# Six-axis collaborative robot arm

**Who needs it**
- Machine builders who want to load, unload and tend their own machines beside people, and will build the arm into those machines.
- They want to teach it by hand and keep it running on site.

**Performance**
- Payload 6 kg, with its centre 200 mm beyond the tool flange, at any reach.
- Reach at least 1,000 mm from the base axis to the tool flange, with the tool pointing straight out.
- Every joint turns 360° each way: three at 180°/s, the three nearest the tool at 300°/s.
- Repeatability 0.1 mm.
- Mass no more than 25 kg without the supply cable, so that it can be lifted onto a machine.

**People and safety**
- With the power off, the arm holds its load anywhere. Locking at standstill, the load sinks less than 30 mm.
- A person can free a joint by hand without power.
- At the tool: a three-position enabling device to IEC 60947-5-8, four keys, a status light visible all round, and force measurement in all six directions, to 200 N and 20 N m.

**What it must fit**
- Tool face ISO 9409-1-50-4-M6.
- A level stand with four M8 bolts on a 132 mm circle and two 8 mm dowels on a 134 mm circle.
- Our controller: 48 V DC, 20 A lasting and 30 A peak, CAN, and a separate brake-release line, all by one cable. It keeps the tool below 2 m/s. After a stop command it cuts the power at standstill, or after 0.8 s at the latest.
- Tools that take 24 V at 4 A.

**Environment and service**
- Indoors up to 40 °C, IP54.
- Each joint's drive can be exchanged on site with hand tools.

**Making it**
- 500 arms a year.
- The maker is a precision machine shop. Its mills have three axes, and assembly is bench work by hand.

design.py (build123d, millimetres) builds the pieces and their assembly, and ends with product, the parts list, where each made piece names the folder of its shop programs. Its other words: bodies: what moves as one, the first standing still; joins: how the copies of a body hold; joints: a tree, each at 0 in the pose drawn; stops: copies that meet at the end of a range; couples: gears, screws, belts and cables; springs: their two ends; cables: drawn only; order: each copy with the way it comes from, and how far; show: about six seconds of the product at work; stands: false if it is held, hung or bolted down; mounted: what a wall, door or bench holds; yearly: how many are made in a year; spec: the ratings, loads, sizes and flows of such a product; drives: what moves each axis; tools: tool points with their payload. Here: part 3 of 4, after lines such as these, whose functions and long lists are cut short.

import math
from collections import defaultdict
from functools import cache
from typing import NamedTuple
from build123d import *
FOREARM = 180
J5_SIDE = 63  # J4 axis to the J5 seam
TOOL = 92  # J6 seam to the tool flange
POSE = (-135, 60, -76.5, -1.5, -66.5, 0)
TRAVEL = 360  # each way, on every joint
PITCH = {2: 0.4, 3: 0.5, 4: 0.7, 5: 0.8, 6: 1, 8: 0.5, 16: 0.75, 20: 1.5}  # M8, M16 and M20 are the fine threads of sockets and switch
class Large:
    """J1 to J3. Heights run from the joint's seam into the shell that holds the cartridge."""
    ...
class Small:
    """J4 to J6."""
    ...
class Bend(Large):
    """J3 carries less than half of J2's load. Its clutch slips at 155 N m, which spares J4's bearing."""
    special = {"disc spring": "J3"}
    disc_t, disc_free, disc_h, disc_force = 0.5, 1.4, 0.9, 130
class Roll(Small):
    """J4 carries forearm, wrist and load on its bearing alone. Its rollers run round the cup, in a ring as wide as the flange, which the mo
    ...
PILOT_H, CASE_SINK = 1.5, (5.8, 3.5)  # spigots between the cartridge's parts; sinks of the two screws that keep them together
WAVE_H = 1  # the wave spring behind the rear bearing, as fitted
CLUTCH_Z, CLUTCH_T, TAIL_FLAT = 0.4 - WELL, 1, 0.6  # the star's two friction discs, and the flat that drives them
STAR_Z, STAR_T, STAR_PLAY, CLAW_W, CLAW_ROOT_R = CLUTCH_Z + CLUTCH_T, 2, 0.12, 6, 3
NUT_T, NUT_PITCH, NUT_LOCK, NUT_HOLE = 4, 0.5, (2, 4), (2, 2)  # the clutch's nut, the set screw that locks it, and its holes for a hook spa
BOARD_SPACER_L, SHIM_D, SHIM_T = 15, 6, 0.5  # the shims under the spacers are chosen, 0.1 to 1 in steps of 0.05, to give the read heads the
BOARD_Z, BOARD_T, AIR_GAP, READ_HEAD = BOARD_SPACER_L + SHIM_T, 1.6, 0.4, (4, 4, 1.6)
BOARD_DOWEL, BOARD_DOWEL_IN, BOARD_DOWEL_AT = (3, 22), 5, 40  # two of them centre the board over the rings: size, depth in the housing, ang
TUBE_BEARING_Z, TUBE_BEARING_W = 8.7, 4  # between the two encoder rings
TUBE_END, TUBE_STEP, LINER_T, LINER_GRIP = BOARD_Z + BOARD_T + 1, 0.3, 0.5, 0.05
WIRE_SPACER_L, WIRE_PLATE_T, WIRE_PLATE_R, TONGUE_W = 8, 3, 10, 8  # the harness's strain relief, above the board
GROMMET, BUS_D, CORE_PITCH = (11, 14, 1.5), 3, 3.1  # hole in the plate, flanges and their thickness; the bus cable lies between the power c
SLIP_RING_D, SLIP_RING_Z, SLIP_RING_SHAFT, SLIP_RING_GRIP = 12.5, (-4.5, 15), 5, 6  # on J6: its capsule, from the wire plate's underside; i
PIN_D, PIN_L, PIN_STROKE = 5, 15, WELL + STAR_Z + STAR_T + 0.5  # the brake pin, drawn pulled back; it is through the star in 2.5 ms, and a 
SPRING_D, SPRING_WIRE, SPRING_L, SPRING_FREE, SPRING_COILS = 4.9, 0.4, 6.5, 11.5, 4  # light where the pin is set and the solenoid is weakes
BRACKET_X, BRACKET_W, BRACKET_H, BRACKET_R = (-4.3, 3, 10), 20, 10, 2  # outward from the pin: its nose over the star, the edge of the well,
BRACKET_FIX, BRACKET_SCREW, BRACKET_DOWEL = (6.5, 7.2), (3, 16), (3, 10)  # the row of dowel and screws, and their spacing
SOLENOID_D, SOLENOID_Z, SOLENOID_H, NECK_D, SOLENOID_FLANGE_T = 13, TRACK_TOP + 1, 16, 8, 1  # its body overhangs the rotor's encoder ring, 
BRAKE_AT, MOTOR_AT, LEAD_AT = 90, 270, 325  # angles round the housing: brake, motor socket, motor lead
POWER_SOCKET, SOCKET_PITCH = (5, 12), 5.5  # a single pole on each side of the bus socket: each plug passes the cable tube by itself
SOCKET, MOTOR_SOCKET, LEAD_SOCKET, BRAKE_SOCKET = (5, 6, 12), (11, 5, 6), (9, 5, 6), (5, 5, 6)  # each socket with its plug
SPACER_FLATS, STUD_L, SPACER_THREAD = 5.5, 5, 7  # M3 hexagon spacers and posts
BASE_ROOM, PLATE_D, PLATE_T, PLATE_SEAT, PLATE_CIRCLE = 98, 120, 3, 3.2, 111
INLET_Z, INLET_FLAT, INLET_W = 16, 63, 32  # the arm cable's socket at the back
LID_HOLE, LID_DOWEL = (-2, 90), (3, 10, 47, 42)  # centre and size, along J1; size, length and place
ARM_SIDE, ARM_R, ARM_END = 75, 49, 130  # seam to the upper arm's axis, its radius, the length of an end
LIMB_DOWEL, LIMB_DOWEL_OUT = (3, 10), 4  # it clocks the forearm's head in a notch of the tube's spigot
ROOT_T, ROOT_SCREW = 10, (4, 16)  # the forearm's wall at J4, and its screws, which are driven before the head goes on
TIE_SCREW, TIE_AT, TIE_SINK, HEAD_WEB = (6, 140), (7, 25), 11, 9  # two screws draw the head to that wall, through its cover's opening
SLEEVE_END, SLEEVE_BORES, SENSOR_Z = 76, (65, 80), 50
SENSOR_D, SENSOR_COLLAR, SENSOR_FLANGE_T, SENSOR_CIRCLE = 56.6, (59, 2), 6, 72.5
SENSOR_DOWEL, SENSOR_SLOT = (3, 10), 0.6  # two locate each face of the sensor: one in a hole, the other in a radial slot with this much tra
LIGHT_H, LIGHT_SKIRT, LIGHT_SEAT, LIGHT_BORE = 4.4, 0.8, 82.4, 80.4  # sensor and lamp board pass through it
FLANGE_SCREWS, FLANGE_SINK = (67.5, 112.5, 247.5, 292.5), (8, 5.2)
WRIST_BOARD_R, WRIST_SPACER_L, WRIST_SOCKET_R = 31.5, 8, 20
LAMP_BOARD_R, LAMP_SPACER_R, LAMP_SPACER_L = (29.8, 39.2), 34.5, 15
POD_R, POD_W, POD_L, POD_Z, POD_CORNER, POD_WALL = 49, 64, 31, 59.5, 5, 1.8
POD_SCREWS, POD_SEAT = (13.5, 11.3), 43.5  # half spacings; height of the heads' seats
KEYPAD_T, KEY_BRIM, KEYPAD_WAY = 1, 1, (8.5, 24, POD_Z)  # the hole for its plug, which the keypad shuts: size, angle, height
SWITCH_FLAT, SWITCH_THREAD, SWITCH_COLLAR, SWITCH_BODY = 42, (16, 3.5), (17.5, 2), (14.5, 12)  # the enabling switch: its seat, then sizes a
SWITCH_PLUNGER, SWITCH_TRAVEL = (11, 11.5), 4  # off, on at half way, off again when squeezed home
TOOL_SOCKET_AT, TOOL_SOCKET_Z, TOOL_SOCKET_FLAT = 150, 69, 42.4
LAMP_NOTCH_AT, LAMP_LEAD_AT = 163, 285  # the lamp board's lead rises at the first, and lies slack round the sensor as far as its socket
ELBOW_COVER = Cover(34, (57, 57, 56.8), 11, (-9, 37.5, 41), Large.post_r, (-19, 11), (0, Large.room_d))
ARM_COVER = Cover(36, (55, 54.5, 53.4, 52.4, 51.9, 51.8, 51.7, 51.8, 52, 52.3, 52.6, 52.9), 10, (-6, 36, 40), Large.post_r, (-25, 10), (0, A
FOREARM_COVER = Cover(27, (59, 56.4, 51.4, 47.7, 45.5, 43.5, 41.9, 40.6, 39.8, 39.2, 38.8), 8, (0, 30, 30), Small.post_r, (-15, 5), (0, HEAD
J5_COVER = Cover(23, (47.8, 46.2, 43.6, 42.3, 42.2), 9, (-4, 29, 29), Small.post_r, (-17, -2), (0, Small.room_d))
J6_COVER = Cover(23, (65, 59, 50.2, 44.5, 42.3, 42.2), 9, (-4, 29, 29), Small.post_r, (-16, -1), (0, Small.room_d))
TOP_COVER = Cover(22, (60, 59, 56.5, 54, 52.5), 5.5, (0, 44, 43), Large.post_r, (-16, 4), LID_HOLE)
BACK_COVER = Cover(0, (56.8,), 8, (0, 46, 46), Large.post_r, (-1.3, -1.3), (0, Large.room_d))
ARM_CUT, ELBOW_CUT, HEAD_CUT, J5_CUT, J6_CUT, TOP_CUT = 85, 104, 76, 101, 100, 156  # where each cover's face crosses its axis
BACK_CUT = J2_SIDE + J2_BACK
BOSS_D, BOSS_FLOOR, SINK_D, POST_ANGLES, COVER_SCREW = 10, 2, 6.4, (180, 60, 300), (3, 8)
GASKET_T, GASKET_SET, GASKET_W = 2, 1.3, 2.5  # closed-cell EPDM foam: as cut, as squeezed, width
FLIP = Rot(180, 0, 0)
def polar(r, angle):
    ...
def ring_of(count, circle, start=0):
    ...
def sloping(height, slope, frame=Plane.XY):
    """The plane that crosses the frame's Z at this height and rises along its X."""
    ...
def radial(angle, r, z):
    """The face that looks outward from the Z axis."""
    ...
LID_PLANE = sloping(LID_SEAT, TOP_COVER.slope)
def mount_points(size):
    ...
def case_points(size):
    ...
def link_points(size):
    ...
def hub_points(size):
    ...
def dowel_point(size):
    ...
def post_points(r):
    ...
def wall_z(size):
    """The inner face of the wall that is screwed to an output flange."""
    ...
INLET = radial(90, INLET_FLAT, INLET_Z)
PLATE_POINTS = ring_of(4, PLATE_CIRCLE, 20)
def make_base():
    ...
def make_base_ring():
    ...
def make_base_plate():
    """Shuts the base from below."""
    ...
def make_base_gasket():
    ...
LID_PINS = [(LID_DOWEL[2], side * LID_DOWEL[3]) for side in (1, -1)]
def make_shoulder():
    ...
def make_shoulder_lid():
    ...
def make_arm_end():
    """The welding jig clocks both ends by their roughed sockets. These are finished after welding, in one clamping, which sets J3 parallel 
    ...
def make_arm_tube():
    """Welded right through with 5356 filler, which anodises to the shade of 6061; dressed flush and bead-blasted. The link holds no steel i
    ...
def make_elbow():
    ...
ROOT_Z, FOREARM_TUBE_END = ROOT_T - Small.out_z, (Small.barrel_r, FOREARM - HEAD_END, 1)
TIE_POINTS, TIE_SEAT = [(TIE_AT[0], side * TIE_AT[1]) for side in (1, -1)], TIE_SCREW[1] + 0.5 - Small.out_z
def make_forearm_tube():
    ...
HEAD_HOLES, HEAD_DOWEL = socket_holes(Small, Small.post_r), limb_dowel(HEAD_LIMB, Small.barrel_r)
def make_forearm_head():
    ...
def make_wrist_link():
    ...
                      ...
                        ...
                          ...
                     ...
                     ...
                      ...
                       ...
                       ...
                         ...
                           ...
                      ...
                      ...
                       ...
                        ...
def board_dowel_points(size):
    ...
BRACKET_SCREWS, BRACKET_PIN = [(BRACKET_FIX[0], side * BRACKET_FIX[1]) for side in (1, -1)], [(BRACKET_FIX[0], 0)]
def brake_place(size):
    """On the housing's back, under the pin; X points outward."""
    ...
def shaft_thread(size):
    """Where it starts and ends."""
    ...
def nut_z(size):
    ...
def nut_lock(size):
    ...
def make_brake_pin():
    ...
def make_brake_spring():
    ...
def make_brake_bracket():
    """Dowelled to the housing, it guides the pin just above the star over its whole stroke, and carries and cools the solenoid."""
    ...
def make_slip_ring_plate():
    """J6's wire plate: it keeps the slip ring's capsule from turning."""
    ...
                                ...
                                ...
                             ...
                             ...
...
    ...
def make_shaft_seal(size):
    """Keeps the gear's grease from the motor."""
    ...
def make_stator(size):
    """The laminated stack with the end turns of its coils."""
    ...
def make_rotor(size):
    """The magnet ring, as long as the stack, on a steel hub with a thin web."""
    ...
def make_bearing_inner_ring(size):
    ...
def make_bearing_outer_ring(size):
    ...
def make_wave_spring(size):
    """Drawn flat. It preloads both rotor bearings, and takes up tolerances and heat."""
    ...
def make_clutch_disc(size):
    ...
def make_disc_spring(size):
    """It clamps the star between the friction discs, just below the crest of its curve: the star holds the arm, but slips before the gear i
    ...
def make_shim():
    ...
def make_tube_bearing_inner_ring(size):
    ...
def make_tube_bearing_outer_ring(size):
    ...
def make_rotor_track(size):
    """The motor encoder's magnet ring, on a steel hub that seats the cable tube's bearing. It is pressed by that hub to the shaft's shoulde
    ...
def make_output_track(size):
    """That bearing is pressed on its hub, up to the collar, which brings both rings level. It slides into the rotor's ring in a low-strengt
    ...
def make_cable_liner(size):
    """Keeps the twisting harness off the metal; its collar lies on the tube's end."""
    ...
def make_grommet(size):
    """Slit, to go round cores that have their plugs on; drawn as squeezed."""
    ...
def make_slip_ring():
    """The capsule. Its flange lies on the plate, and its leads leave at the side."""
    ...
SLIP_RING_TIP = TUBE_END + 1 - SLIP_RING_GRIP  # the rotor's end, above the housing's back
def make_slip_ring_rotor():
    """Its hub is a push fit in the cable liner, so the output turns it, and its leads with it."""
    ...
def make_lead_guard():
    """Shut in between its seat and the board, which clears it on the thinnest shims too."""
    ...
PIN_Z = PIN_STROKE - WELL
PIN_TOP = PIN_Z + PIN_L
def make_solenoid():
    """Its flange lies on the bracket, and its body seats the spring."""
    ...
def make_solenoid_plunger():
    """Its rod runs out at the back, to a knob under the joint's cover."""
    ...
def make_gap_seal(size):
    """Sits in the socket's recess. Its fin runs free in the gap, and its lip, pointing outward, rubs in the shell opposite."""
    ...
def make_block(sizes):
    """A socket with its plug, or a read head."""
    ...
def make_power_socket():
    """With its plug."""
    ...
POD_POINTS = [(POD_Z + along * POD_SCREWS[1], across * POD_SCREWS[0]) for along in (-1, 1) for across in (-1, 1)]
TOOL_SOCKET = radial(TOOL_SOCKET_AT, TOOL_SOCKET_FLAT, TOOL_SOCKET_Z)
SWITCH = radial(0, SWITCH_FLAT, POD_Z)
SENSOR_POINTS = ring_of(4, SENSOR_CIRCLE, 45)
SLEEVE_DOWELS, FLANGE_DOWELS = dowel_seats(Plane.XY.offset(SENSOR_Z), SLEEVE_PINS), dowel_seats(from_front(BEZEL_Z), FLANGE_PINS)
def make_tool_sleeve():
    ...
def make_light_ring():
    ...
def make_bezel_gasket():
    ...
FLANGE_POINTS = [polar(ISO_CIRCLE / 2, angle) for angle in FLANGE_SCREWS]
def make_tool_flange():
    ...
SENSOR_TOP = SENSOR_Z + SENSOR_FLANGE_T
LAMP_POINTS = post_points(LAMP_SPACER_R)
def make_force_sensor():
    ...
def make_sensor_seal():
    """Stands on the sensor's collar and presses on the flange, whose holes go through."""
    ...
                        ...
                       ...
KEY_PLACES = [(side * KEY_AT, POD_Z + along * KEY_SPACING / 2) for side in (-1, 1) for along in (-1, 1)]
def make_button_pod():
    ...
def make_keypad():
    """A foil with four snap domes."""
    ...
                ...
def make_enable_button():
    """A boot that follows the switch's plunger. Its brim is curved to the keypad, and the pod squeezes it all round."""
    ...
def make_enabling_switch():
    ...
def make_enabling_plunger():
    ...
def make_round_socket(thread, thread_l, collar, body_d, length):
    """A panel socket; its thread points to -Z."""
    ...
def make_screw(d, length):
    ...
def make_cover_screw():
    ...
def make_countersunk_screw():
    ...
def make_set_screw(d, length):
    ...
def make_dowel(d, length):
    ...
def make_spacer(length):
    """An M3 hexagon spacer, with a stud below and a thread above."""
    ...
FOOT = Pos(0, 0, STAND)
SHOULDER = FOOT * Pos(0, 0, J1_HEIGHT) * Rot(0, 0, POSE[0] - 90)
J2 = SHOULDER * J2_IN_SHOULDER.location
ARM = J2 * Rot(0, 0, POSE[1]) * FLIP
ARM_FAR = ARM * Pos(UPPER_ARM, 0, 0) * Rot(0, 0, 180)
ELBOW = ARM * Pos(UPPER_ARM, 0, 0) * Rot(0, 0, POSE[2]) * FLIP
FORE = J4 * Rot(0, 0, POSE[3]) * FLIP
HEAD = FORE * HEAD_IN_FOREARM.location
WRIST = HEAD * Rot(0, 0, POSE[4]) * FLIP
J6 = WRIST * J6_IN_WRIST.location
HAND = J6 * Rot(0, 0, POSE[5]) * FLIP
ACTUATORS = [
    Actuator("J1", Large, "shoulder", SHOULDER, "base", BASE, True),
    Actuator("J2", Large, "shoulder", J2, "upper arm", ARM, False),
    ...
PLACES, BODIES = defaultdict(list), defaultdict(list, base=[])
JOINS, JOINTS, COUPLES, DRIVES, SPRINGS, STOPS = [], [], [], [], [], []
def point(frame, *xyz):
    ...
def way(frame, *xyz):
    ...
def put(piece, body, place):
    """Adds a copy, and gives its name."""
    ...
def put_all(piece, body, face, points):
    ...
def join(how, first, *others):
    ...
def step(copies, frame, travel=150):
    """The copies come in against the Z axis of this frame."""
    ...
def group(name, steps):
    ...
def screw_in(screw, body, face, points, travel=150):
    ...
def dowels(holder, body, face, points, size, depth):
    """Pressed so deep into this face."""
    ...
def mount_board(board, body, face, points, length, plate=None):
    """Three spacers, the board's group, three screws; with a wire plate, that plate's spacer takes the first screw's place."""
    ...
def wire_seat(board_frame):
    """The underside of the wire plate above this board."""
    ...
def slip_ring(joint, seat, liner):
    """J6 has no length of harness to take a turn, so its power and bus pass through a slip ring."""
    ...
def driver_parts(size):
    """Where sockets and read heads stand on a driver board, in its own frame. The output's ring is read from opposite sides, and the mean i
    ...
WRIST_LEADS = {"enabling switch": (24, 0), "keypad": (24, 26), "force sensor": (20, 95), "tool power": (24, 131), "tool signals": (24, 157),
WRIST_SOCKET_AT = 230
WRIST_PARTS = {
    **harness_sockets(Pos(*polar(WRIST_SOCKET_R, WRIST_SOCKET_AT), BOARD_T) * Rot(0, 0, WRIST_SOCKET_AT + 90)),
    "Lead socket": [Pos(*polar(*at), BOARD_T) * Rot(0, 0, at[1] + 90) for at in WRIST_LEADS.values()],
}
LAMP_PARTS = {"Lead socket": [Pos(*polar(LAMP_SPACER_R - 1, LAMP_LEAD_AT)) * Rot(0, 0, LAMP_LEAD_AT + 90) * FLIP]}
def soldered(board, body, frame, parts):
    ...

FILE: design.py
def cartridge(joint):
    """Builds one actuator, and gives the steps that put it into its shell."""
    name, size, shell, frame, link, socket, rides = joint
    rotor, clutch, brake = f"{name} rotor", f"{name} slip clutch", f"{name} brake"
    out, front, back = socket * FLIP, frame * FLIP, frame * Pos(0, 0, size.back_z)
    own = lambda piece, body=shell, place=frame: put(f"{size.special.get(piece, size.name)} {piece}", body, place)

    # gear, motor and rotor bearings: these are pressed on the bare shaft, the front one is bonded, and the rear one floats
    flexspline, cam = own("flexspline", link, out), own("wave generator", rotor)
    gear = [own("circular spline"), own("roller bearing outer ring"), own("lip seal"), own("roller bearing inner ring", link, out), flexspline, cam, own("inner seal", rotor)]
    plate, housing, stator, shaft, magnets = own("bearing plate"), own("motor housing"), own("stator"), own("rotor shaft", rotor), own("rotor", rotor)
    bearings = [[own("bearing outer ring", shell, frame * Pos(0, 0, z)), own("bearing inner ring", rotor, frame * Pos(0, 0, z))] for z in (size.front_z, size.rear_z)]
    seal, wave, guard = own("shaft seal"), own("wave spring"), put("Lead guard", shell, back * Pos(*polar(size.lead_r, LEAD_AT)))
    join("glue", housing, stator)
    join("glue", plate, bearings[0][0])
    join("press", plate, seal)
    join("glue", shaft, magnets, cam)
    join("press", shaft, bearings[0][1], bearings[1][1])

    # output flange with the cable tube, whose far end runs in a bearing between the two encoder tracks
    flange, tube, liner = own("output flange", link, out), own("cable tube", link, out), own("cable liner", link, out)
    dowel = put("Dowel {}x{}".format(*size.dowel), link, out * Pos(*dowel_point(size)[0], size.out_z - size.dowel[1] / 2))
    rotor_track, output_track, steady = own("rotor track", rotor), own("output track", link, out), back * Pos(0, 0, TUBE_BEARING_Z)
    tube_bearing = [own("tube bearing outer ring", rotor, steady), own("tube bearing inner ring", link, steady)]
    join("glue", tube, flange)
    join("press", flange, dowel)
    join("press", tube, liner, output_track)
    join("press", rotor_track, shaft)
    join("glue", rotor_track, tube_bearing[0])
    join("press", output_track, tube_bearing[1])

    # slip clutch, brake and board
    star, collar, disc = own("brake star", clutch, back * Pos(0, 0, STAR_Z)), own("thrust collar", rotor), own("disc spring", rotor)
    nut_frame = frame * Pos(0, 0, nut_z(size))
    lock_frame = nut_frame * nut_lock(size).at.location
    nut, lock = own("clutch nut", rotor, nut_frame), put("Nut lock screw", rotor, lock_frame)
    linings = [own("friction disc", rotor, back * Pos(0, 0, z)) for z in (CLUTCH_Z, STAR_Z + STAR_T)]
    board_frame, brake_frame = back * Pos(0, 0, BOARD_Z), frame * brake_place(size)
    board, bracket, solenoid = own("driver board", shell, board_frame), put("Brake bracket", shell, brake_frame), put("Brake solenoid", shell, brake_frame)
    pin, spring = put("Brake pin", brake, brake_frame * Pos(0, 0, PIN_Z)), put("Brake spring", shell, brake_frame * Pos(0, 0, PIN_TOP))
    plunger = put("Solenoid plunger", brake, brake_frame * Pos(0, 0, PIN_TOP))
    join("glue", plunger, pin)

    at, axis = point(frame, 0, 0, 0), way(frame if rides == (name == "J1") else front)
    pose = POSE[ACTUATORS.index(joint)]
    JOINTS.extend([
        {"name": name, "type": "hinge", "on": link if rides else shell, "moves": shell if rides else link, "at": at, "axis": axis, "range": [-TRAVEL - pose, TRAVEL - pose]},
        {"name": rotor, "type": "hinge", "on": shell, "moves": rotor, "at": at, "axis": axis},
        {"name": clutch, "type": "hinge", "on": rotor, "moves": clutch, "at": point(back, 0, 0, STAR_Z + STAR_T / 2), "axis": axis, "holds_by": [linings[1], star]},
        {"name": brake, "type": "slide", "on": shell, "moves": brake, "at": point(brake_frame, 0, 0, PIN_Z), "axis": way(front), "range": [0, PIN_STROKE], "holds_by": [plunger, solenoid]},
    ])
    COUPLES.append({"follows": rotor, "drive": name, "ratio": size.ratio if rides else -size.ratio, "between": [cam, flexspline], "unit": True})
    DRIVES.append({"joint": name, "by": [stator, magnets], "rated": size.rated, "peak": size.peak, "speed": size.speed, "brake": True})
    SPRINGS.append({"copy": spring, "from": [shell, point(brake_frame, 0, 0, PIN_TOP + SPRING_L)], "to": [brake, point(brake_frame, 0, 0, PIN_TOP)]})
    STOPS.extend([{"joint": brake, "at": 0, "between": [plunger, solenoid]}, {"joint": brake, "at": PIN_STROKE, "between": [pin, housing]}])

    side, heads = (front, frame * Pos(0, 0, size.race_z) * FLIP) if size is Roll else (frame, frame * Pos(0, 0, size.rim_z))
    case_heads = heads if size is Roll else frame * Pos(0, 0, size.lug_z + CASE_SINK[1]) * FLIP
    spacers, seat, last = ring_of(3, 2 * size.spacer_r), wire_seat(board_frame), joint is ACTUATORS[-1]
    return [  # the motor lead's crimped contacts pass housing and guard, and are then clipped into their plug
        group(f"{name} motor housing", [step(housing, frame), step(wave, front), step(stator, front), dowels(housing, shell, brake_frame, BRACKET_PIN, BRACKET_DOWEL, BRACKET_DOWEL[1] / 2), step(guard, frame, 30)]),
        group(f"{name} rotor", [step(shaft, frame), step(magnets, frame), step(bearings[0], front), step(bearings[1], frame)]),
        group(f"{name} bearing plate", [step(plate, frame), step(seal, front, 30)]),
        group(f"{name} motor", [  # the track is pressed on with the shaft's bare gear end on the anvil; the clutch keeps the housing on its spigot
            step(f"@{name} bearing plate", frame), step(f"@{name} rotor", frame), step(f"@{name} motor housing", frame),
            *(step(piece, frame) for piece in (collar, linings[0], star, linings[1], disc, nut)), step(rotor_track, frame),
        ]),
        group(f"{name} output", [step(flange, frame), step(tube, frame), step(dowel, front)]),
        group(f"{name} output track", [step(output_track, frame), step(tube_bearing, front, 30)]),
        group(f"{name} solenoid", [step([solenoid, plunger], frame), step(spring, front, 40), step(pin, front, 40)]),
        group(f"{name} board", soldered(board, shell, board_frame, driver_parts(size))),
        group(f"{name} actuator", [
            step(gear, frame), step(f"@{name} motor", frame), screw_in(size.case_screw, shell, case_heads, case_points(size)), step(lock, lock_frame, 30), step(f"@{name} output", front),
            screw_in(size.hub, link, out * Pos(0, 0, size.out_z) * FLIP, hub_points(size)), step(f"@{name} output track", frame), step(liner, frame),
            step(bracket, frame), step(f"@{name} solenoid", frame), screw_in(BRACKET_SCREW, shell, brake_frame * Pos(0, 0, BRACKET_H + SOLENOID_FLANGE_T), BRACKET_SCREWS),
            dowels(housing, shell, back, board_dowel_points(size), BOARD_DOWEL, BOARD_DOWEL_IN), step(put_all("Shim", shell, back, spacers), frame),
            *mount_board(f"@{name} board", shell, back * Pos(0, 0, SHIM_T), spacers, BOARD_SPACER_L, "Slip ring plate" if last else f"{size.name} wire plate"),
            *(slip_ring(joint, seat, liner) if last else [step(put(size.grommet, shell, seat), frame, 30)]),
        ]),
    ], [step(f"@{name} actuator", side, 220), screw_in(size.mount, shell, heads, mount_points(size), 220)]


def gap_seal(joint, seat):
    seal = put(f"{joint.size.name} gap seal", joint.link, joint.socket)
    join("glue", seat, seal)
    return step(seal, joint.socket * FLIP, 30)


def link_screws(joint):
    return screw_in(joint.size.link, joint.link, joint.socket * Pos(0, 0, wall_z(joint.size)), link_points(joint.size))


def close_up(name, cover, body, frame, floor, cut):
    """Three posts, the gasket, the cover and its three screws."""
    spots = [(x, y, cut + cover.feet[x > 0]) for x, y in post_points(cover.screw_r)]
    posts = [put(f"Spacer M3x{round(z - floor)}", body, frame * Pos(x, y, floor)) for x, y, z in spots]
    gasket, lid = put(f"{name} gasket", body, frame * sloping(cut, cover.slope).location), put(f"{name} cover", body, frame * Pos(0, 0, cut))
    join("glue", lid, gasket)
    return [step(posts, frame), step(gasket, frame, 100), step(lid, frame, 100), step(put_all("Cover screw", body, frame * Pos(0, 0, BOSS_FLOOR), spots), frame, 60)]


def tool_head(joint):
    """Every lead is plugged on the wrist board before the sensor goes in over it; the lamp board is plugged outside, and its slack laid round the sensor."""
    sleeve, flange, side = put("Tool sleeve", "tool head", HAND), put("Tool flange", "tool head", HAND), HAND * Rot(0, 90, 0)
    pinned = lambda holder, seats: dowels(holder, "tool head", HAND * seats.at.location, seats.points, SENSOR_DOWEL, seats.depth)
    board_frame, lamp_frame, seat = HAND * Pos(0, 0, wall_z(Small) + WRIST_SPACER_L), HAND * Pos(0, 0, SENSOR_TOP + LAMP_SPACER_L), HAND * SWITCH.location
    board, sensor = put("Wrist board", "tool head", board_frame), put("Force sensor", "tool head", HAND)
    lamps, light = put("Lamp board", "tool head", lamp_frame), put("Light ring", "tool head", HAND)
    keypad, pod = put("Keypad", "tool head", HAND), put("Button pod", "tool head", HAND)
    foam = put("Bezel gasket", "tool head", HAND * Pos(0, 0, SLEEVE_END + LIGHT_H))
    join("glue", sleeve, light, keypad)
    join("glue", light, foam)
    seal = put("Sensor seal", "tool head", HAND)
    join("press", sensor, seal)
    stand = lambda angle, z: HAND * radial(angle, Small.barrel_r + KEYPAD_T, z).location
    keys = [step(put("Key", "tool head", stand(*at)), stand(*at) * FLIP, 20) for at in KEY_PLACES]
    switch, plunger, boot = put("Enabling switch", "tool head", seat), put("Enabling plunger", "enabling plunger", seat), put("Enable button", "tool head", stand(0, POD_Z))
    JOINTS.append({"name": "enable", "type": "slide", "on": "tool head", "moves": "enabling plunger", "at": point(seat, 0, 0, 0), "axis": way(seat * FLIP), "range": [0, SWITCH_TRAVEL], "holds_by": [plunger, switch]})
    STOPS.extend([{"joint": "enable", "at": 0, "between": [plunger, boot]}, {"joint": "enable", "at": SWITCH_TRAVEL, "between": [plunger, switch]}])
    return [
        group("tool sleeve", [step(sleeve, HAND), pinned(sleeve, SLEEVE_DOWELS), gap_seal(joint, sleeve), step(light, HAND, 30), step(put("Tool socket", "tool head", HAND * TOOL_SOCKET.location), HAND * TOOL_SOCKET.location, 30)]),
        group("tool flange", [step(flange, HAND), pinned(flange, FLANGE_DOWELS)]),
        group("wrist board", soldered(board, "tool head", board_frame, WRIST_PARTS)),
        group("lamp board", soldered(lamps, "tool head", lamp_frame, LAMP_PARTS)),
        group("pod", [step(pod, side), *keys, step(boot, side * FLIP, 30)]),
        step("@tool sleeve", HAND, 60), link_screws(joint),
        *mount_board("@wrist board", "tool head", HAND * Pos(0, 0, wall_z(Small)), post_points(Small.spacer_r)[::-1], WRIST_SPACER_L, "Small wire plate"),
        step(put(Small.grommet, "tool head", wire_seat(board_frame) * Rot(0, 0, WRIST_SOCKET_AT)), HAND, 30), step([switch, plunger], side, 30), step(keypad, side, 30),
        step(sensor, HAND, 60), screw_in((4, 12), "tool head", HAND * Pos(0, 0, SENSOR_TOP), SENSOR_POINTS, 60),
        *mount_board("@lamp board", "tool head", HAND * Pos(0, 0, SENSOR_TOP), LAMP_POINTS, LAMP_SPACER_L),
        step(seal, HAND, 30), step(foam, HAND, 30), step("@tool flange", HAND, 30), screw_in((4, 12), "tool head", HAND * Pos(0, 0, TOOL - FLANGE_SINK[1]), FLANGE_POINTS, 30),
        step("@pod", side, 30), screw_in((2, 6), "tool head", HAND * radial(0, POD_SEAT, 0).location, POD_POINTS, 30),
    ]


def lay_out():
    """Places every copy, from the base out, and gives the order of assembly."""
    j1, j2, j3, j4, j5, j6 = ACTUATORS
    base, ring = put("Base", "base", FOOT), put("Base ring", "base", FOOT)
    join("glue", base, ring)
    order = [{"put": [base]}, step(ring, FOOT, 30), gap_seal(j1, base), step(put("Arm cable socket", "base", FOOT * INLET.location), INLET.location, 40)]

    def shell(piece, first, second):
        (aside, fitted), (more, also) = cartridge(first), cartridge(second)
        return [*aside, *more, group(first.shell, [step(put(piece, first.shell, first.frame), FOOT), *fitted, *also])]

    plate = FOOT * Pos(0, 0, PLATE_SEAT - PLATE_T)
    underside, lid, gasket = plate * FLIP, put("Base plate", "base", plate), put("Base gasket", "base", FOOT * Pos(0, 0, PLATE_SEAT + GASKET_SET - GASKET_T))
    join("glue", base, gasket)
    order += [*shell("Shoulder", j1, j2), step("@shoulder", FOOT, 100), link_screws(j1), step(gasket, underside, 30), step(lid, underside, 30)]
    order += [step(put_all("Countersunk screw", "base", underside, PLATE_POINTS), underside, 30)]

    along = ARM * Pos(ARM_END, 0, ARM_SIDE) * Rot(0, 90, 0)
    near, tube, far = put("Arm end", "upper arm", ARM), put("Arm tube", "upper arm", along), put("Arm end", "upper arm", ARM_FAR)
    join("weld", tube, near, far)
    order += [group("upper arm", [step(tube, along), step(near, along * FLIP, 30), step(far, along, 30), gap_seal(j2, near), gap_seal(j3, far)]), step("@upper arm", ARM, 60), link_screws(j2)]
    order += [*shell("Elbow", j3, j4), step("@elbow", ELBOW, 60), link_screws(j3)]

    tube, head = put("Forearm tube", "forearm", FORE), put("Forearm head", "forearm", HEAD)
    order += [group("forearm tube", [step(tube, FORE), gap_seal(j4, tube)]), step("@forearm tube", FORE, 60), screw_in(ROOT_SCREW, "forearm", FORE * Pos(0, 0, ROOT_Z), link_points(Small))]
    order += [group("forearm head", [step(head, HEAD), dowels(head, "forearm", HEAD * HEAD_DOWEL.at.location, HEAD_DOWEL.points, LIMB_DOWEL, HEAD_DOWEL.depth), gap_seal(j5, head)]), step("@forearm head", FORE, 30)]
    order += [screw_in(TIE_SCREW, "forearm", FORE * Pos(0, 0, TIE_SEAT), TIE_POINTS, 220)]
    join("glue", tube, head)  # the spigot is set in the lid's soft flange sealant
    order += [*shell("Wrist link", j5, j6), step("@wrist", WRIST, 60), link_screws(j5), *tool_head(j6)]

    seat = SHOULDER * LID_PLANE.location
    pins = put_all("Dowel {}x{}".format(*LID_DOWEL), "shoulder", seat * Pos(0, 0, -LID_DOWEL[1] / 2), LID_PINS)
    join("press", "Shoulder-1", *pins)
    lid = put("Shoulder lid", "shoulder", seat)
    join("glue", "Shoulder-1", lid)  # it lies in a flange sealant that stays soft, and the top cover holds it down
    order += [step(pins, seat, 40), step(lid, seat, 40)]
    for cover in [
        ("Top", TOP_COVER, "shoulder", SHOULDER, Large.back_z, TOP_CUT), ("Back", BACK_COVER, "shoulder", J2, Large.back_z, BACK_CUT),
        ("Arm", ARM_COVER, "upper arm", ARM, wall_z(Large), ARM_CUT), ("Arm", ARM_COVER, "upper arm", ARM_FAR, wall_z(Large), ARM_CUT),
        ("Elbow", ELBOW_COVER, "elbow", ELBOW, Large.back_z, ELBOW_CUT), ("Forearm", FOREARM_COVER, "forearm", HEAD, wall_z(Small), HEAD_CUT),
        ("J5", J5_COVER, "wrist", WRIST, Small.back_z, J5_CUT), ("J6", J6_COVER, "wrist", J6, Small.back_z, J6_CUT),
    ]:
        order += close_up(*cover)
    return order


ORDER = lay_out()


# ================================================================ harness
INLET_SOCKET = (20, 10, (26, 3), 23, 18)  # thread and its length, collar, body, length
TOOL_SOCKET_SIZE = (8, 2.5, (11, 2), 9, 9)
BASE_COIL = [(34, 125, 10), (33, 180, 0), (33, 270, 0), (31, 360, 10), (20, 420, 60)]  # J1's slack lies round the base: radius, angle, and how far it heads inward
BEND, BRAKE_LEAD_D, LEAD_WAY_R = 3.2, 1.5, (SENSOR_D + SLEEVE_BORES[0]) / 4  # a lead's bend, in diameters; the gap between force sensor and sleeve


class Station(NamedTuple):
    """A point of a cable. across leads from the bus cable to the 48 V core; the return lies opposite."""

    body: str
    at: Vector
    heading: Vector
    across: Vector = None


def station(body, frame, at, heading, across=None):
    return Station(body, Vector(point(frame, *at)), Vector(way(frame, *heading)).normalized(), across and Vector(way(frame, *across)))


def backwards(stations):
    return [here._replace(heading=-here.heading) for here in stations[::-1]]


def twisted(stations):
    """Sockets and grommets fix how the cores lie; the stations between them share the twist."""
    fixed, laid = [k for k, here in enumerate(stations) if here.across is not None], stations[:1]
    for first, last in zip(fixed, fixed[1:]):
        carried = [stations[first].across.normalized() * CORE_PITCH]
        for old, new in zip(stations[first:last], stations[first + 1:]):
            carried.append(carried[-1] - (old.heading + new.heading) * carried[-1].dot(new.heading) / (1 + old.heading.dot(new.heading)))
        twist = carried[-1].get_signed_angle(stations[last].across, stations[last].heading) / (last - first)
        laid += [here._replace(across=carried[k].rotate(Axis((0, 0, 0), here.heading), k * twist)) for k, here in enumerate(stations[first + 1:last], 1)] + [stations[last]]
    return laid


def board_top(size):
    return size.back_z + BOARD_Z + BOARD_T


def over_to_plug(body, frame, board, x, y, lying, row):
    """Straight through the grommet above a board at this height, and over to its sockets."""
    low, top = board + WIRE_SPACER_L - GROMMET[2], board + WIRE_SPACER_L + WIRE_PLATE_T + GROMMET[2]
    wider = (Vector(row) - Vector(lying)).dot(Vector(x, y).normalized()) / 2  # by how much the 48 V core's loop is larger
    crest = tuple((Vector(row) + Vector(lying)) / 2 + Vector(0, 0, wider))
    return [
        *(station(body, frame, (0, 0, z), (0, 0, 1), lying) for z in (low, top)),
        station(body, frame, (x / 2, y / 2, top + math.hypot(x, y) / 2), (x, y, 0), crest), station(body, frame, (x, y, board + SOCKET[2]), (0, 0, -1), row),
    ]


def through(joint, side=1):
    """From the link's side through the cable tube, where the cores are free to twist, to the board."""
    size, (x, y) = joint.size, joint.size.socket_at
    tube = [station(joint.link, joint.socket, (0, 0, -size.out_z), (0, 0, -1)), station(joint.link, joint.socket, (0, 0, -size.plate_z), (0, 0, -1))]
    return tube + over_to_plug(joint.shell, joint.frame, board_top(size), x, side * y, (0, -side * CORE_PITCH, 0), (SOCKET_PITCH, 0, 0))


def other_plug(joint, side=-1):
    x, y = joint.size.socket_at
    return station(joint.shell, joint.frame, (x, side * y, board_top(joint.size) + SOCKET[2]), (0, 0, 1), (SOCKET_PITCH, 0, 0))


def lead(d, finish, stations, side=0):
    spot = lambda here: here.at + here.across * side if side else here.at
    return {"d": d, "finish": finish, "through": [[here.body, [round(v, 3) for v in spot(here)], [round(v, 5) for v in here.heading]] for here in stations]}


def actuator_leads(joint):
    """The motor's lead rises through its guard and loops over to its socket, as the solenoid's does."""
    size, at = joint.size, lambda spot, z, heading: station(joint.shell, joint.frame, (spot.X, spot.Y, z), tuple(heading))
    start, end, top = Vector(polar(size.lead_r, LEAD_AT)), Vector(polar(size.lead_r, MOTOR_AT)), board_top(size) + MOTOR_SOCKET[2]
    along, bend = (end - start).normalized(), BEND * size.lead_d
    motor = [at(start, size.coils[1], (0, 0, 1)), at(start, top, (0, 0, 1)), at(start + along * bend, top + bend, along), at(end - along * bend, top + bend, along), at(end, top, (0, 0, -1))]
    start, end, top = Vector(polar(size.pin_r, BRAKE_AT)), Vector(size.brake_socket_at), board_top(size) + BRAKE_SOCKET[2]
    along, bend = (end - start).normalized(), BEND * BRAKE_LEAD_D
    brake = [at(start + along * SOLENOID_D / 2, top + bend, along), at(end - along * bend, top + bend, along), at(end, top, (0, 0, -1))]
    return [lead(size.lead_d, "black rubber", motor), lead(BRAKE_LEAD_D, "black rubber", brake)]


def tool_head_leads(board):
    """They rise through the notches of the sensor's flange; the sensor's own is long enough to be plugged with the sensor outside."""
    at = lambda r, angle, height, heading=(0, 0, 1): station("tool head", HAND, (*polar(r, angle), height), heading)
    plug = {to: at(*spot, board + LEAD_SOCKET[2]) for to, spot in WRIST_LEADS.items()}
    notch = lambda angle, top: [at(LEAD_WAY_R, angle, height) for height in (SENSOR_Z - 2, top)]
    outward, (_, angle, height), socket_r = lambda angle: (*polar(1, angle), 0), KEYPAD_WAY, TOOL_SOCKET_FLAT - TOOL_SOCKET_SIZE[1]
    lamp_socket = SENSOR_TOP + LAMP_SPACER_L - LEAD_SOCKET[2]
    lamp_slack = [at(LEAD_WAY_R - 0.6, turn, SENSOR_TOP + 4, outward(turn + 90)) for turn in (LAMP_NOTCH_AT + 12, (LAMP_NOTCH_AT + LAMP_LEAD_AT) / 2, LAMP_LEAD_AT - 20)]
    slack = [at(19, turn, SENSOR_Z - 9, outward(turn - 90)) for turn in (65, 5, -55)]
    return [
        lead(2.4, "black rubber", [plug["enabling switch"], at(LEAD_WAY_R + 0.4, 0, POD_Z - SWITCH_BODY[0] / 2)]),
        lead(1.5, "black rubber", [plug["keypad"], *notch(angle, height - 5), *(at(r, angle, height, outward(angle)) for r in (LEAD_WAY_R + 5, Small.barrel_r))]),
        lead(2.4, "black rubber", [plug["force sensor"], *slack, at(19, -85, SENSOR_Z)]),
        *(lead(2.4, "black rubber", [plug[to], *notch(TOOL_SOCKET_AT + side * 3, SENSOR_TOP + 3), at(socket_r, TOOL_SOCKET_AT + side * 2, TOOL_SOCKET_Z - 1, outward(TOOL_SOCKET_AT))]) for to, side in (("tool power", -1), ("tool signals", 1))),
        lead(1.5, "black rubber", [plug["lamp board"], *notch(LAMP_NOTCH_AT, SENSOR_TOP - 2), *lamp_slack, at(LAMP_SPACER_R - 1, LAMP_LEAD_AT, lamp_socket)]),
    ]


def slip_ring_leads(joint):
    """From the capsule's side over to the board's sockets, and from the rotor's end."""
    size, out = joint.size, Vector(joint.size.socket_at).normalized()
    exit_z, across = board_top(size) + WIRE_SPACER_L + SLIP_RING_Z[1] - 2, (out.Y * CORE_PITCH, -out.X * CORE_PITCH, 0)
    fixed = [station(joint.shell, joint.frame, (*tuple(out * SLIP_RING_D / 2)[:2], exit_z), tuple(out), across), *backwards([other_plug(joint, 1)])]
    lying = (*polar(CORE_PITCH, WRIST_SOCKET_AT + 90), 0)
    return fixed, [station(joint.link, joint.socket, (0, 0, z), (0, 0, 1), lying) for z in (-size.back_z - SLIP_RING_TIP, -size.out_z)]

def harness():
    j1, j2, j3, j4, j5, j6 = ACTUATORS
    x, up, down, abreast = (1, 0, 0), (0, 0, 1), (0, 0, -1), (CORE_PITCH, 0, 0)
    bend, wrist_top, tangent = 30, wall_z(Small) + WRIST_SPACER_L + BOARD_T, lambda length: (*polar(length, WRIST_SOCKET_AT + 90), 0)
    inlet = station("base", FOOT, (0, INLET_FLAT - INLET_SOCKET[1], INLET_Z), (0, -1, 0), abreast)
    coil = [station("base", FOOT, (*polar(r, angle), INLET_Z - 2), (*polar(1, angle + 90 + inward), 0)) for r, angle, inward in BASE_COIL]
    capsule_leads, rotor_leads = slip_ring_leads(j6)
    runs = [
        (Large, [inlet, *coil, *through(j1)]),
        (Large, [other_plug(j1), station("shoulder", SHOULDER, (52, -20, 127), (1, -0.4, 0)), station("shoulder", J2, (-15, 36, 102), (0, -0.8, 0.6)), station("shoulder", J2, (10, 13, 121), (1, -0.2, 0)), *backwards([other_plug(j2, 1)])]),
        (Large, [*backwards(through(j2, -1)), station("upper arm", ARM, (0, 0, ARM_SIDE - bend), up), station("upper arm", ARM, (bend, 0, ARM_SIDE), x), station("upper arm", ARM_FAR, (bend, 0, ARM_SIDE), (-1, 0, 0)), station("upper arm", ARM_FAR, (0, 0, ARM_SIDE - bend), down), *through(j3)]),
        (Small, [other_plug(j3), station("elbow", ELBOW, (41, -12, 116), x), *backwards([other_plug(j4)])]),
        (Small, [*backwards(through(j4)), station("forearm", FORE, (0, 0, FOREARM - bend), up), station("forearm", HEAD, (0, 0, J5_SIDE - bend), down), *through(j5)]),
        (Small, [other_plug(j5), station("wrist", WRIST, (35.5, -11, 104), (1, -0.2, -0.15)), station("wrist", J6, (38, -22, 102), (-1, 0.3, 0.3)), station("wrist", J6, (29, -16, 105), (-1, 0.9, -0.1)), *backwards([other_plug(j6)])]),
        (Small, capsule_leads),
        (Small, [*rotor_leads, *over_to_plug("tool head", HAND, wrist_top, *polar(WRIST_SOCKET_R, WRIST_SOCKET_AT), tangent(CORE_PITCH), tangent(SOCKET_PITCH))]),
    ]
    cores = [lead(d, finish, twisted(run), side) for size, run in runs for d, finish, side in ((size.core_d, "red rubber", 1), (BUS_D, "green rubber", 0), (size.core_d, "black rubber", -1))]
    return cores + [cable for joint in ACTUATORS for cable in actuator_leads(joint)] + tool_head_leads(wrist_top)


if __name__ == "__main__":
    assembly = Compound(children=[
        PLACES["Base"][0] * make_base(),  # Base-1
        PLACES["Base ring"][0] * make_base_ring(),  # Base ring-1
        PLACES["Arm cable socket"][0] * make_round_socket(*INLET_SOCKET),  # Arm cable socket-1
        PLACES["Base plate"][0] * make_base_plate(),  # Base plate-1
        PLACES["Base gasket"][0] * make_base_gasket(),  # Base gasket-1
        *[place * piece for piece in [make_solenoid()] for place in PLACES["Brake solenoid"]],  # Brake solenoid
        *[place * piece for piece in [make_brake_pin()] for place in PLACES["Brake pin"]],  # Brake pin
        *[place * piece for piece in [make_brake_spring()] for place in PLACES["Brake spring"]],  # Brake spring
        *[place * piece for piece in [make_solenoid_plunger()] for place in PLACES["Solenoid plunger"]],  # Solenoid plunger
        *[place * piece for piece in [make_block(SOCKET)] for place in PLACES["Bus socket"]],  # Bus socket
        *[place * piece for piece in [make_block(MOTOR_SOCKET)] for place in PLACES["Motor socket"]],  # Motor socket
        *[place * piece for piece in [make_block(READ_HEAD)] for place in PLACES["Encoder read head"]],  # Encoder read head
        *[place * piece for piece in [make_grommet(Small)] for place in PLACES["Grommet"]],  # Grommet
        *[place * piece for piece in [make_grommet(Large)] for place in PLACES["Large grommet"]],  # Large grommet
        *[place * piece for piece in [make_brake_bracket()] for place in PLACES["Brake bracket"]],  # Brake bracket
        *[place * piece for piece in [make_power_socket()] for place in PLACES["Power socket"]],  # Power socket
        *[place * piece for piece in [make_block(BRAKE_SOCKET)] for place in PLACES["Brake socket"]],  # Brake socket
        *[place * piece for piece in [make_lead_guard()] for place in PLACES["Lead guard"]],  # Lead guard
        PLACES["Shoulder"][0] * make_shoulder(),  # Shoulder-1
        *[place * piece for piece in [make_arm_end()] for place in PLACES["Arm end"]],  # Arm end
        PLACES["Arm tube"][0] * make_arm_tube(),  # Arm tube-1
        PLACES["Elbow"][0] * make_elbow(),  # Elbow-1
        PLACES["Forearm tube"][0] * make_forearm_tube(),  # Forearm tube-1
        PLACES["Forearm head"][0] * make_forearm_head(),  # Forearm head-1
        PLACES["Wrist link"][0] * make_wrist_link(),  # Wrist link-1
        PLACES["Tool sleeve"][0] * make_tool_sleeve(),  # Tool sleeve-1
        PLACES["Wrist board"][0] * make_wrist_board(),  # Wrist board-1
        PLACES["Force sensor"][0] * make_force_sensor(),  # Force sensor-1
        PLACES["Lamp board"][0] * make_lamp_board(),  # Lamp board-1
        PLACES["Light ring"][0] * make_light_ring(),  # Light ring-1
        PLACES["Keypad"][0] * make_keypad(),  # Keypad-1
        PLACES["Button pod"][0] * make_button_pod(),  # Button pod-1
        PLACES["Bezel gasket"][0] * make_bezel_gasket(),  # Bezel gasket-1
        PLACES["Sensor seal"][0] * make_sensor_seal(),  # Sensor seal-1
        *[place * piece for piece in [make_key()] for place in PLACES["Key"]],  # Key
        PLACES["Tool socket"][0] * make_round_socket(*TOOL_SOCKET_SIZE),  # Tool socket-1
        *[place * piece for piece in [make_block(LEAD_SOCKET)] for place in PLACES["Lead socket"]],  # Lead socket
        PLACES["Enable button"][0] * make_enable_button(),  # Enable button-1
        PLACES["Enabling switch"][0] * make_enabling_switch(),  # Enabling switch-1
        PLACES["Enabling plunger"][0] * make_enabling_plunger(),  # Enabling plunger-1
        PLACES["Tool flange"][0] * make_tool_flange(),  # Tool flange-1
        PLACES["Shoulder lid"][0] * make_shoulder_lid(),  # Shoulder lid-1
        PLACES["Top gasket"][0] * make_top_gasket(),  # Top gasket-1
        PLACES["Top cover"][0] * make_top_cover(),  # Top cover-1
        PLACES["Back gasket"][0] * make_back_gasket(),  # Back gasket-1
        PLACES["Back cover"][0] * make_back_cover(),  # Back cover-1
        *[place * piece for piece in [make_arm_gasket()] for place in PLACES["Arm gasket"]],  # Arm gasket
        *[place * piece for piece in [make_arm_cover()] for place in PLACES["Arm cover"]],  # Arm cover
        PLACES["Elbow gasket"][0] * make_elbow_gasket(),  # Elbow gasket-1
        PLACES["Elbow cover"][0] * make_elbow_cover(),  # Elbow cover-1
        PLACES["Forearm gasket"][0] * make_forearm_gasket(),  # Forearm gasket-1
        PLACES["Forearm cover"][0] * make_forearm_cover(),  # Forearm cover-1
        PLACES["J5 gasket"][0] * make_j5_gasket(),  # J5 gasket-1
        PLACES["J5 cover"][0] * make_j5_cover(),  # J5 cover-1
        PLACES["J6 gasket"][0] * make_j6_gasket(),  # J6 gasket-1
        PLACES["J6 cover"][0] * make_j6_cover(),  # J6 cover-1
        *[place * piece for piece in [make_gap_seal(Large)] for place in PLACES["Large gap seal"]],  # Large gap seal
        *[place * piece for piece in [make_flexspline(Large)] for place in PLACES["Large flexspline"]],  # Large flexspline
        *[place * piece for piece in [make_wave_generator(Large)] for place in PLACES["Large wave generator"]],  # Large wave generator
        *[place * piece for piece in [make_circular_spline(Large)] for place in PLACES["Large circular spline"]],  # Large circular spline
        *[place * piece for piece in [make_roller_outer_ring(Large)] for place in PLACES["Large roller bearing outer ring"]],  # Large roller bearing outer ring
        *[place * piece for piece in [make_lip_seal(Large)] for place in PLACES["Large lip seal"]],  # Large lip seal
        *[place * piece for piece in [make_roller_inner_ring(Large)] for place in PLACES["Large roller bearing inner ring"]],  # Large roller bearing inner ring
        *[place * piece for piece in [make_large_bearing_plate()] for place in PLACES["Large bearing plate"]],  # Large bearing plate
        *[place * piece for piece in [make_large_motor_housing()] for place in PLACES["Large motor housing"]],  # Large motor housing
        *[place * piece for piece in [make_stator(Large)] for place in PLACES["Large stator"]],  # Large stator
        *[place * piece for piece in [make_large_rotor_shaft()] for place in PLACES["Large rotor shaft"]],  # Large rotor shaft
        *[place * piece for piece in [make_rotor(Large)] for place in PLACES["Large rotor"]],  # Large rotor
        *[place * piece for piece in [make_bearing_outer_ring(Large)] for place in PLACES["Large bearing outer ring"]],  # Large bearing outer ring
        *[place * piece for piece in [make_bearing_inner_ring(Large)] for place in PLACES["Large bearing inner ring"]],  # Large bearing inner ring
        *[place * piece for piece in [make_large_output_flange()] for place in PLACES["Large output flange"]],  # Large output flange
        *[place * piece for piece in [make_large_cable_tube()] for place in PLACES["Large cable tube"]],  # Large cable tube
        *[place * piece for piece in [make_cable_liner(Large)] for place in PLACES["Large cable liner"]],  # Large cable liner
        *[place * piece for piece in [make_rotor_track(Large)] for place in PLACES["Large rotor track"]],  # Large rotor track
        *[place * piece for piece in [make_output_track(Large)] for place in PLACES["Large output track"]],  # Large output track
        *[place * piece for piece in [make_large_brake_star()] for place in PLACES["Large brake star"]],  # Large brake star
        *[place * piece for piece in [make_disc_spring(Large)] for place in PLACES["Large disc spring"]],  # Large disc spring
        *[place * piece for piece in [make_large_thrust_collar()] for place in PLACES["Large thrust collar"]],  # Large thrust collar
        *[place * piece for piece in [make_large_clutch_nut()] for place in PLACES["Large clutch nut"]],  # Large clutch nut
        *[place * piece for piece in [make_clutch_disc(Large)] for place in PLACES["Large friction disc"]],  # Large friction disc
        *[place * piece for piece in [make_inner_seal(Large)] for place in PLACES["Large inner seal"]],  # Large inner seal
        *[place * piece for piece in [make_shaft_seal(Large)] for place in PLACES["Large shaft seal"]],  # Large shaft seal
        *[place * piece for piece in [make_wave_spring(Large)] for place in PLACES["Large wave spring"]],  # Large wave spring
        *[place * piece for piece in [make_tube_bearing_outer_ring(Large)] for place in PLACES["Large tube bearing outer ring"]],  # Large tube bearing outer ring
        *[place * piece for piece in [make_tube_bearing_inner_ring(Large)] for place in PLACES["Large tube bearing inner ring"]],  # Large tube bearing inner ring
        *[place * piece for piece in [make_large_driver_board()] for place in PLACES["Large driver board"]],  # Large driver board
        *[place * piece for piece in [make_large_wire_plate()] for place in PLACES["Large wire plate"]],  # Large wire plate
        *[place * piece for piece in [make_flexspline(Small)] for place in PLACES["Small flexspline"]],  # Small flexspline
        *[place * piece for piece in [make_wave_generator(Small)] for place in PLACES["Small wave generator"]],  # Small wave generator
        *[place * piece for piece in [make_circular_spline(Small)] for place in PLACES["Small circular spline"]],  # Small circular spline
        *[place * piece for piece in [make_roller_outer_ring(Small)] for place in PLACES["Small roller bearing outer ring"]],  # Small roller bearing outer ring
        *[place * piece for piece in [make_lip_seal(Small)] for place in PLACES["Small lip seal"]],  # Small lip seal
        *[place * piece for piece in [make_roller_inner_ring(Small)] for place in PLACES["Small roller bearing inner ring"]],  # Small roller bearing inner ring
        *[place * piece for piece in [make_small_bearing_plate()] for place in PLACES["Small bearing plate"]],  # Small bearing plate
        *[place * piece for piece in [make_small_motor_housing()] for place in PLACES["Small motor housing"]],  # Small motor housing
        *[place * piece for piece in [make_stator(Small)] for place in PLACES["Small stator"]],  # Small stator
        *[place * piece for piece in [make_small_rotor_shaft()] for place in PLACES["Small rotor shaft"]],  # Small rotor shaft
        *[place * piece for piece in [make_rotor(Small)] for place in PLACES["Small rotor"]],  # Small rotor
        *[place * piece for piece in [make_bearing_outer_ring(Small)] for place in PLACES["Small bearing outer ring"]],  # Small bearing outer ring
        *[place * piece for piece in [make_bearing_inner_ring(Small)] for place in PLACES["Small bearing inner ring"]],  # Small bearing inner ring
        *[place * piece for piece in [make_small_output_flange()] for place in PLACES["Small output flange"]],  # Small output flange
        *[place * piece for piece in [make_small_cable_tube()] for place in PLACES["Small cable tube"]],  # Small cable tube
        *[place * piece for piece in [make_cable_liner(Small)] for place in PLACES["Small cable liner"]],  # Small cable liner
        *[place * piece for piece in [make_rotor_track(Small)] for place in PLACES["Small rotor track"]],  # Small rotor track
        *[place * piece for piece in [make_output_track(Small)] for place in PLACES["Small output track"]],  # Small output track
        *[place * piece for piece in [make_small_brake_star()] for place in PLACES["Small brake star"]],  # Small brake star
        *[place * piece for piece in [make_disc_spring(Small)] for place in PLACES["Small disc spring"]],  # Small disc spring
        *[place * piece for piece in [make_small_thrust_collar()] for place in PLACES["Small thrust collar"]],  # Small thrust collar
        *[place * piece for piece in [make_small_clutch_nut()] for place in PLACES["Small clutch nut"]],  # Small clutch nut
        *[place * piece for piece in [make_clutch_disc(Small)] for place in PLACES["Small friction disc"]],  # Small friction disc
        *[place * piece for piece in [make_inner_seal(Small)] for place in PLACES["Small inner seal"]],  # Small inner seal
        *[place * piece for piece in [make_shaft_seal(Small)] for place in PLACES["Small shaft seal"]],  # Small shaft seal
        *[place * piece for piece in [make_wave_spring(Small)] for place in PLACES["Small wave spring"]],  # Small wave spring
        *[place * piece for piece in [make_tube_bearing_outer_ring(Small)] for place in PLACES["Small tube bearing outer ring"]],  # Small tube bearing outer ring
        *[place * piece for piece in [make_tube_bearing_inner_ring(Small)] for place in PLACES["Small tube bearing inner ring"]],  # Small tube bearing inner ring
        *[place * piece for piece in [make_small_driver_board()] for place in PLACES["Small driver board"]],  # Small driver board
        *[place * piece for piece in [make_small_wire_plate()] for place in PLACES["Small wire plate"]],  # Small wire plate
        *[place * piece for piece in [make_gap_seal(Small)] for place in PLACES["Small gap seal"]],  # Small gap seal
        PLACES["J3 disc spring"][0] * make_disc_spring(Bend),  # J3 disc spring-1
        PLACES["J4 circular spline"][0] * make_roll_circular_spline(),  # J4 circular spline-1
        PLACES["J4 roller bearing outer ring"][0] * make_roll_outer_ring(),  # J4 roller bearing outer ring-1
        PLACES["J4 lip seal"][0] * make_roll_lip_seal(),  # J4 lip seal-1
        PLACES["J4 roller bearing inner ring"][0] * make_roll_inner_ring(),  # J4 roller bearing inner ring-1
        PLACES["J4 flexspline"][0] * make_flexspline(Roll),  # J4 flexspline-1
        PLACES["J4 wave generator"][0] * make_wave_generator(Roll),  # J4 wave generator-1
        PLACES["J4 inner seal"][0] * make_inner_seal(Roll),  # J4 inner seal-1
        PLACES["Slip ring plate"][0] * make_slip_ring_plate(),  # Slip ring plate-1
        PLACES["Slip ring"][0] * make_slip_ring(),  # Slip ring-1
        PLACES["Slip ring rotor"][0] * make_slip_ring_rotor(),  # Slip ring rotor-1
        *[place * piece for piece in [make_shim()] for place in PLACES["Shim"]],  # Shim
        *[place * piece for piece in [make_set_screw(*NUT_LOCK)] for place in PLACES["Nut lock screw"]],  # Nut lock screw
        *[place * piece for piece in [make_countersunk_screw()] for place in PLACES["Countersunk screw"]],  # Countersunk screw
        *[place * piece for piece in [make_cover_screw()] for place in PLACES["Cover screw"]],  # Cover screw
        *[place * piece for piece in [make_dowel(3, 10)] for place in PLACES["Dowel 3x10"]],  # Dowel 3x10
        *[place * piece for piece in [make_dowel(3, 22)] for place in PLACES["Dowel 3x22"]],  # Dowel 3x22
        *[place * piece for piece in [make_dowel(4, 12)] for place in PLACES["Dowel 4x12"]],  # Dowel 4x12
        *[place * piece for piece in [make_screw(2, 6)] for place in PLACES["Screw M2x6"]],  # Screw M2x6
        *[place * piece for piece in [make_screw(3, 6)] for place in PLACES["Screw M3x6"]],  # Screw M3x6
        *[place * piece for piece in [make_screw(3, 8)] for place in PLACES["Screw M3x8"]],  # Screw M3x8
        *[place * piece for piece in [make_screw(3, 12)] for place in PLACES["Screw M3x12"]],  # Screw M3x12
        *[place * piece for piece in [make_screw(3, 16)] for place in PLACES["Screw M3x16"]],  # Screw M3x16
        *[place * piece for piece in [make_screw(3, 25)] for place in PLACES["Screw M3x25"]],  # Screw M3x25
        *[place * piece for piece in [make_screw(3, 35)] for place in PLACES["Screw M3x35"]],  # Screw M3x35
        *[place * piece for piece in [make_screw(4, 12)] for place in PLACES["Screw M4x12"]],  # Screw M4x12
        *[place * piece for piece in [make_screw(4, 16)] for place in PLACES["Screw M4x16"]],  # Screw M4x16
        *[place * piece for piece in [make_screw(4, 30)] for place in PLACES["Screw M4x30"]],  # Screw M4x30
        *[place * piece for piece in [make_screw(5, 16)] for place in PLACES["Screw M5x16"]],  # Screw M5x16
        *[place * piece for piece in [make_screw(6, 16)] for place in PLACES["Screw M6x16"]],  # Screw M6x16
        *[place * piece for piece in [make_screw(6, 140)] for place in PLACES["Screw M6x140"]],  # Screw M6x140
        *[place * piece for piece in [make_spacer(8)] for place in PLACES["Spacer M3x8"]],  # Spacer M3x8
        PLACES["Spacer M3x10"][0] * make_spacer(10),  # Spacer M3x10-1
        *[place * piece for piece in [make_spacer(15)] for place in PLACES["Spacer M3x15"]],  # Spacer M3x15
        *[place * piece for piece in [make_spacer(20)] for place in PLACES["Spacer M3x20"]],  # Spacer M3x20
        *[place * piece for piece in [make_spacer(35)] for place in PLACES["Spacer M3x35"]],  # Spacer M3x35
        *[place * piece for piece in [make_spacer(40)] for place in PLACES["Spacer M3x40"]],  # Spacer M3x40
        PLACES["Spacer M3x45"][0] * make_spacer(45),  # Spacer M3x45-1
        *[place * piece for piece in [make_spacer(55)] for place in PLACES["Spacer M3x55"]],  # Spacer M3x55
        *[place * piece for piece in [make_spacer(65)] for place in PLACES["Spacer M3x65"]],  # Spacer M3x65
        *[place * piece for piece in [make_spacer(70)] for place in PLACES["Spacer M3x70"]],  # Spacer M3x70
        *[place * piece for piece in [make_spacer(85)] for place in PLACES["Spacer M3x85"]],  # Spacer M3x85
    ])


# ================================================================ product
def made(name, material, finish, **more):
    return {name: {"folder": name.lower().replace(" ", "_"), "material": material, "finish": finish, **more}}


def bought(name, what, material, finish, grams, **more):
    return {name: {"bought": what, "material": material, "finish": finish, "grams": grams, **more}}


def thread(male, d, start, end, pitch=None):
    return {"male": male, "d": d, "pitch": pitch or PITCH[d], "from": list(start), "to": list(end)}


def tapped(*patterns):
    return [thread(False, holes.d, point(holes.at.location, *at, 0), point(holes.at.location, *at, -holes.depth)) for holes in patterns for at in holes.points]


ALUMINIUM, SATIN, DARK = "aluminium 6061-T6", "satin aluminium", "#3a3a3c plastic"
SOLENOID = "flanged tubular pull solenoid actuator 13 mm with lead, plug and release knob, 48 V: pulls 1.4 N at 4 mm and 3 N at 2 mm on a 24 W pulse, holds 6 N on 0.5 W"
SLIP_RING = "flanged capsule slip ring 12.5 mm, 12 gold rings of 2 A at 48 V: four each for 48 V and its return, two each for CAN high and low; with leads and plugs"
ENABLING_SWITCH = "three-position enabling switch, off-on-off, two channels, IEC 60947-5-8, 24 V, with M16 thread, O-ring, lead and plug"
PIECES = {}
for name in ("Shoulder", "Shoulder lid", "Arm end", "Arm tube", "Elbow", "Forearm tube", "Forearm head", "Wrist link", "Tool sleeve"):
    PIECES |= made(name, ALUMINIUM, SATIN)
for name in ("Arm", "Elbow", "Forearm", "J5", "J6", "Top", "Back"):
    PIECES |= made(f"{name} cover", "ABS", DARK) | made(f"{name} gasket", "foam", "black rubber")
for size in (Large, Small):
    own, grams = size.name, size.grams
    for name in ("bearing plate", "motor housing"):
        PIECES |= made(f"{own} {name}", ALUMINIUM, "aluminium")
    PIECES |= made(f"{own} output flange", "aluminium 7075-T6", "aluminium") | made(f"{own} cable tube", "steel C45", "steel") | made(f"{own} thrust collar", "steel C45", "steel")
    PIECES |= made(f"{own} rotor shaft", "steel C45", "steel", threads=[thread(True, size.journal_d, *((0, 0, z) for z in shaft_thread(size)), NUT_PITCH)])
    PIECES |= made(f"{own} clutch nut", "steel C45", "steel", threads=[thread(False, size.journal_d, (0, 0, 0), (0, 0, NUT_T), NUT_PITCH)])
    PIECES |= made(f"{own} brake star", "steel C45", "blackened steel") | made(f"{own} driver board", "FR4", "green plastic") | made(f"{own} wire plate", "aluminium 5052-H32", "aluminium")
    PIECES |= bought(f"{own} shaft seal", "radial shaft seal {} x {} x {}, FKM".format(size.journal_d, *size.shaft_seal), "rubber FKM", "black rubber", 1.5)
    PIECES |= bought(f"{own} stator", size.motor, "steel", "copper", grams["stator"]) | bought(f"{own} rotor", size.motor, "steel", "nickel", grams["rotor"])
    PIECES |= {f"{own} bearing {ring} ring": {"bought": size.bearing} for ring in ("inner", "outer")}
    for ring in ("inner", "outer"):
        PIECES |= bought(f"{own} tube bearing {ring} ring", "thin ball bearing {} ZZ, {} x {} x {}".format(*size.tube_bearing, TUBE_BEARING_W), "steel", "steel", round(size.tube_bearing[1] / 7, 1))
    PIECES |= bought(f"{own} wave spring", f"wave spring washer for a {size.seat_d} mm bearing seat, {size.preload} N at {WAVE_H} mm", "spring steel", "steel", round(size.seat_d / 30, 1), flexible=True)
    PIECES |= bought(f"{own} friction disc", f"torque limiter friction disc {size.disc_d} x {size.journal_d} x {CLUTCH_T} with a driving flat, dry sintered lining, friction 0.3", "steel", "#6b5a3c plastic", round(size.disc_d**2 / 330, 1))
    PIECES |= bought(size.grommet, f"slit strain relief grommet for an {GROMMET[0]} mm hole in a {WIRE_PLATE_T} mm plate, gripping cores of {size.core_d}, {BUS_D} and {size.core_d} mm", "rubber NBR", "black rubber", 0.8)
    PIECES |= bought(f"{own} rotor track", f"magnetic encoder ring {2 * size.track_r:g} mm on a steel hub for pressing, seats ground to 0.005", "steel", "#5a4636 plastic", size.tail_d)
    PIECES |= bought(f"{own} output track", f"absolute magnetic encoder ring {size.tube_bearing[1] + 2} mm, 19 bit, on a steel hub for pressing, seats ground to 0.005", "steel", "#5a4636 plastic", size.tube_d / 2)
    PIECES |= bought(f"{own} cable liner", f"flanged PTFE sleeve {size.tube_bore} x {LINER_T}", "PTFE", "white plastic", size.tube_bore / 3)
    PIECES |= bought(f"{own} gap seal", f"wiper lip seal for a {size.case_d} mm bore", "rubber NBR", "black rubber", 4)
for own, size in (("Large", Large), ("Small", Small), ("J4", Roll)):
    for name in ("circular spline", "roller bearing outer ring", "flexspline", "wave generator"):
        PIECES |= bought(f"{own} {name}", size.gear, "steel", "steel", size.grams[name])
    PIECES |= bought(f"{own} roller bearing inner ring", size.gear, "steel", "steel", size.grams["roller bearing inner ring"], threads=tapped(hub_threads(size)))
    PIECES |= bought(f"{own} lip seal", size.gear, "rubber NBR", "black rubber", 3) | bought(f"{own} inner seal", size.gear, "rubber FKM", "black rubber", 1)
for own, size in (("Large", Large), ("Small", Small), ("J3", Bend)):
    spring = f"disc spring {size.disc_d} x {size.journal_d + 0.4:g} x {size.disc_t}, {size.disc_free} mm high, {size.disc_force} N at {size.disc_h} mm"
    PIECES |= bought(f"{own} disc spring", spring, "spring steel", "blackened steel", round(size.disc_d**2 * size.disc_t / 260, 1), flexible=True)
for name in PLACES:
    kind, _, sizes = name.partition(" ")
    if kind in ("Screw", "Dowel"):
        PIECES[name] = {"bought": f"{'ISO4762' if kind == 'Screw' else 'ISO2338'} {sizes}"}
    if kind == "Spacer":
        length = int(sizes[3:])
        PIECES |= bought(name, f"aluminium hexagon spacer {sizes}, male and female", "aluminium", "aluminium", round(0.07 * length, 1), threads=[thread(True, 3, (0, 0, 0), (0, 0, -STUD_L)), thread(False, 3, (0, 0, length), (0, 0, length - SPACER_THREAD))])
PIECES |= {
    **made("Base", ALUMINIUM, "polished aluminium"), **made("Base ring", ALUMINIUM, "#1c2490 paint"), **made("Base plate", "aluminium 5052-H32", "aluminium"),
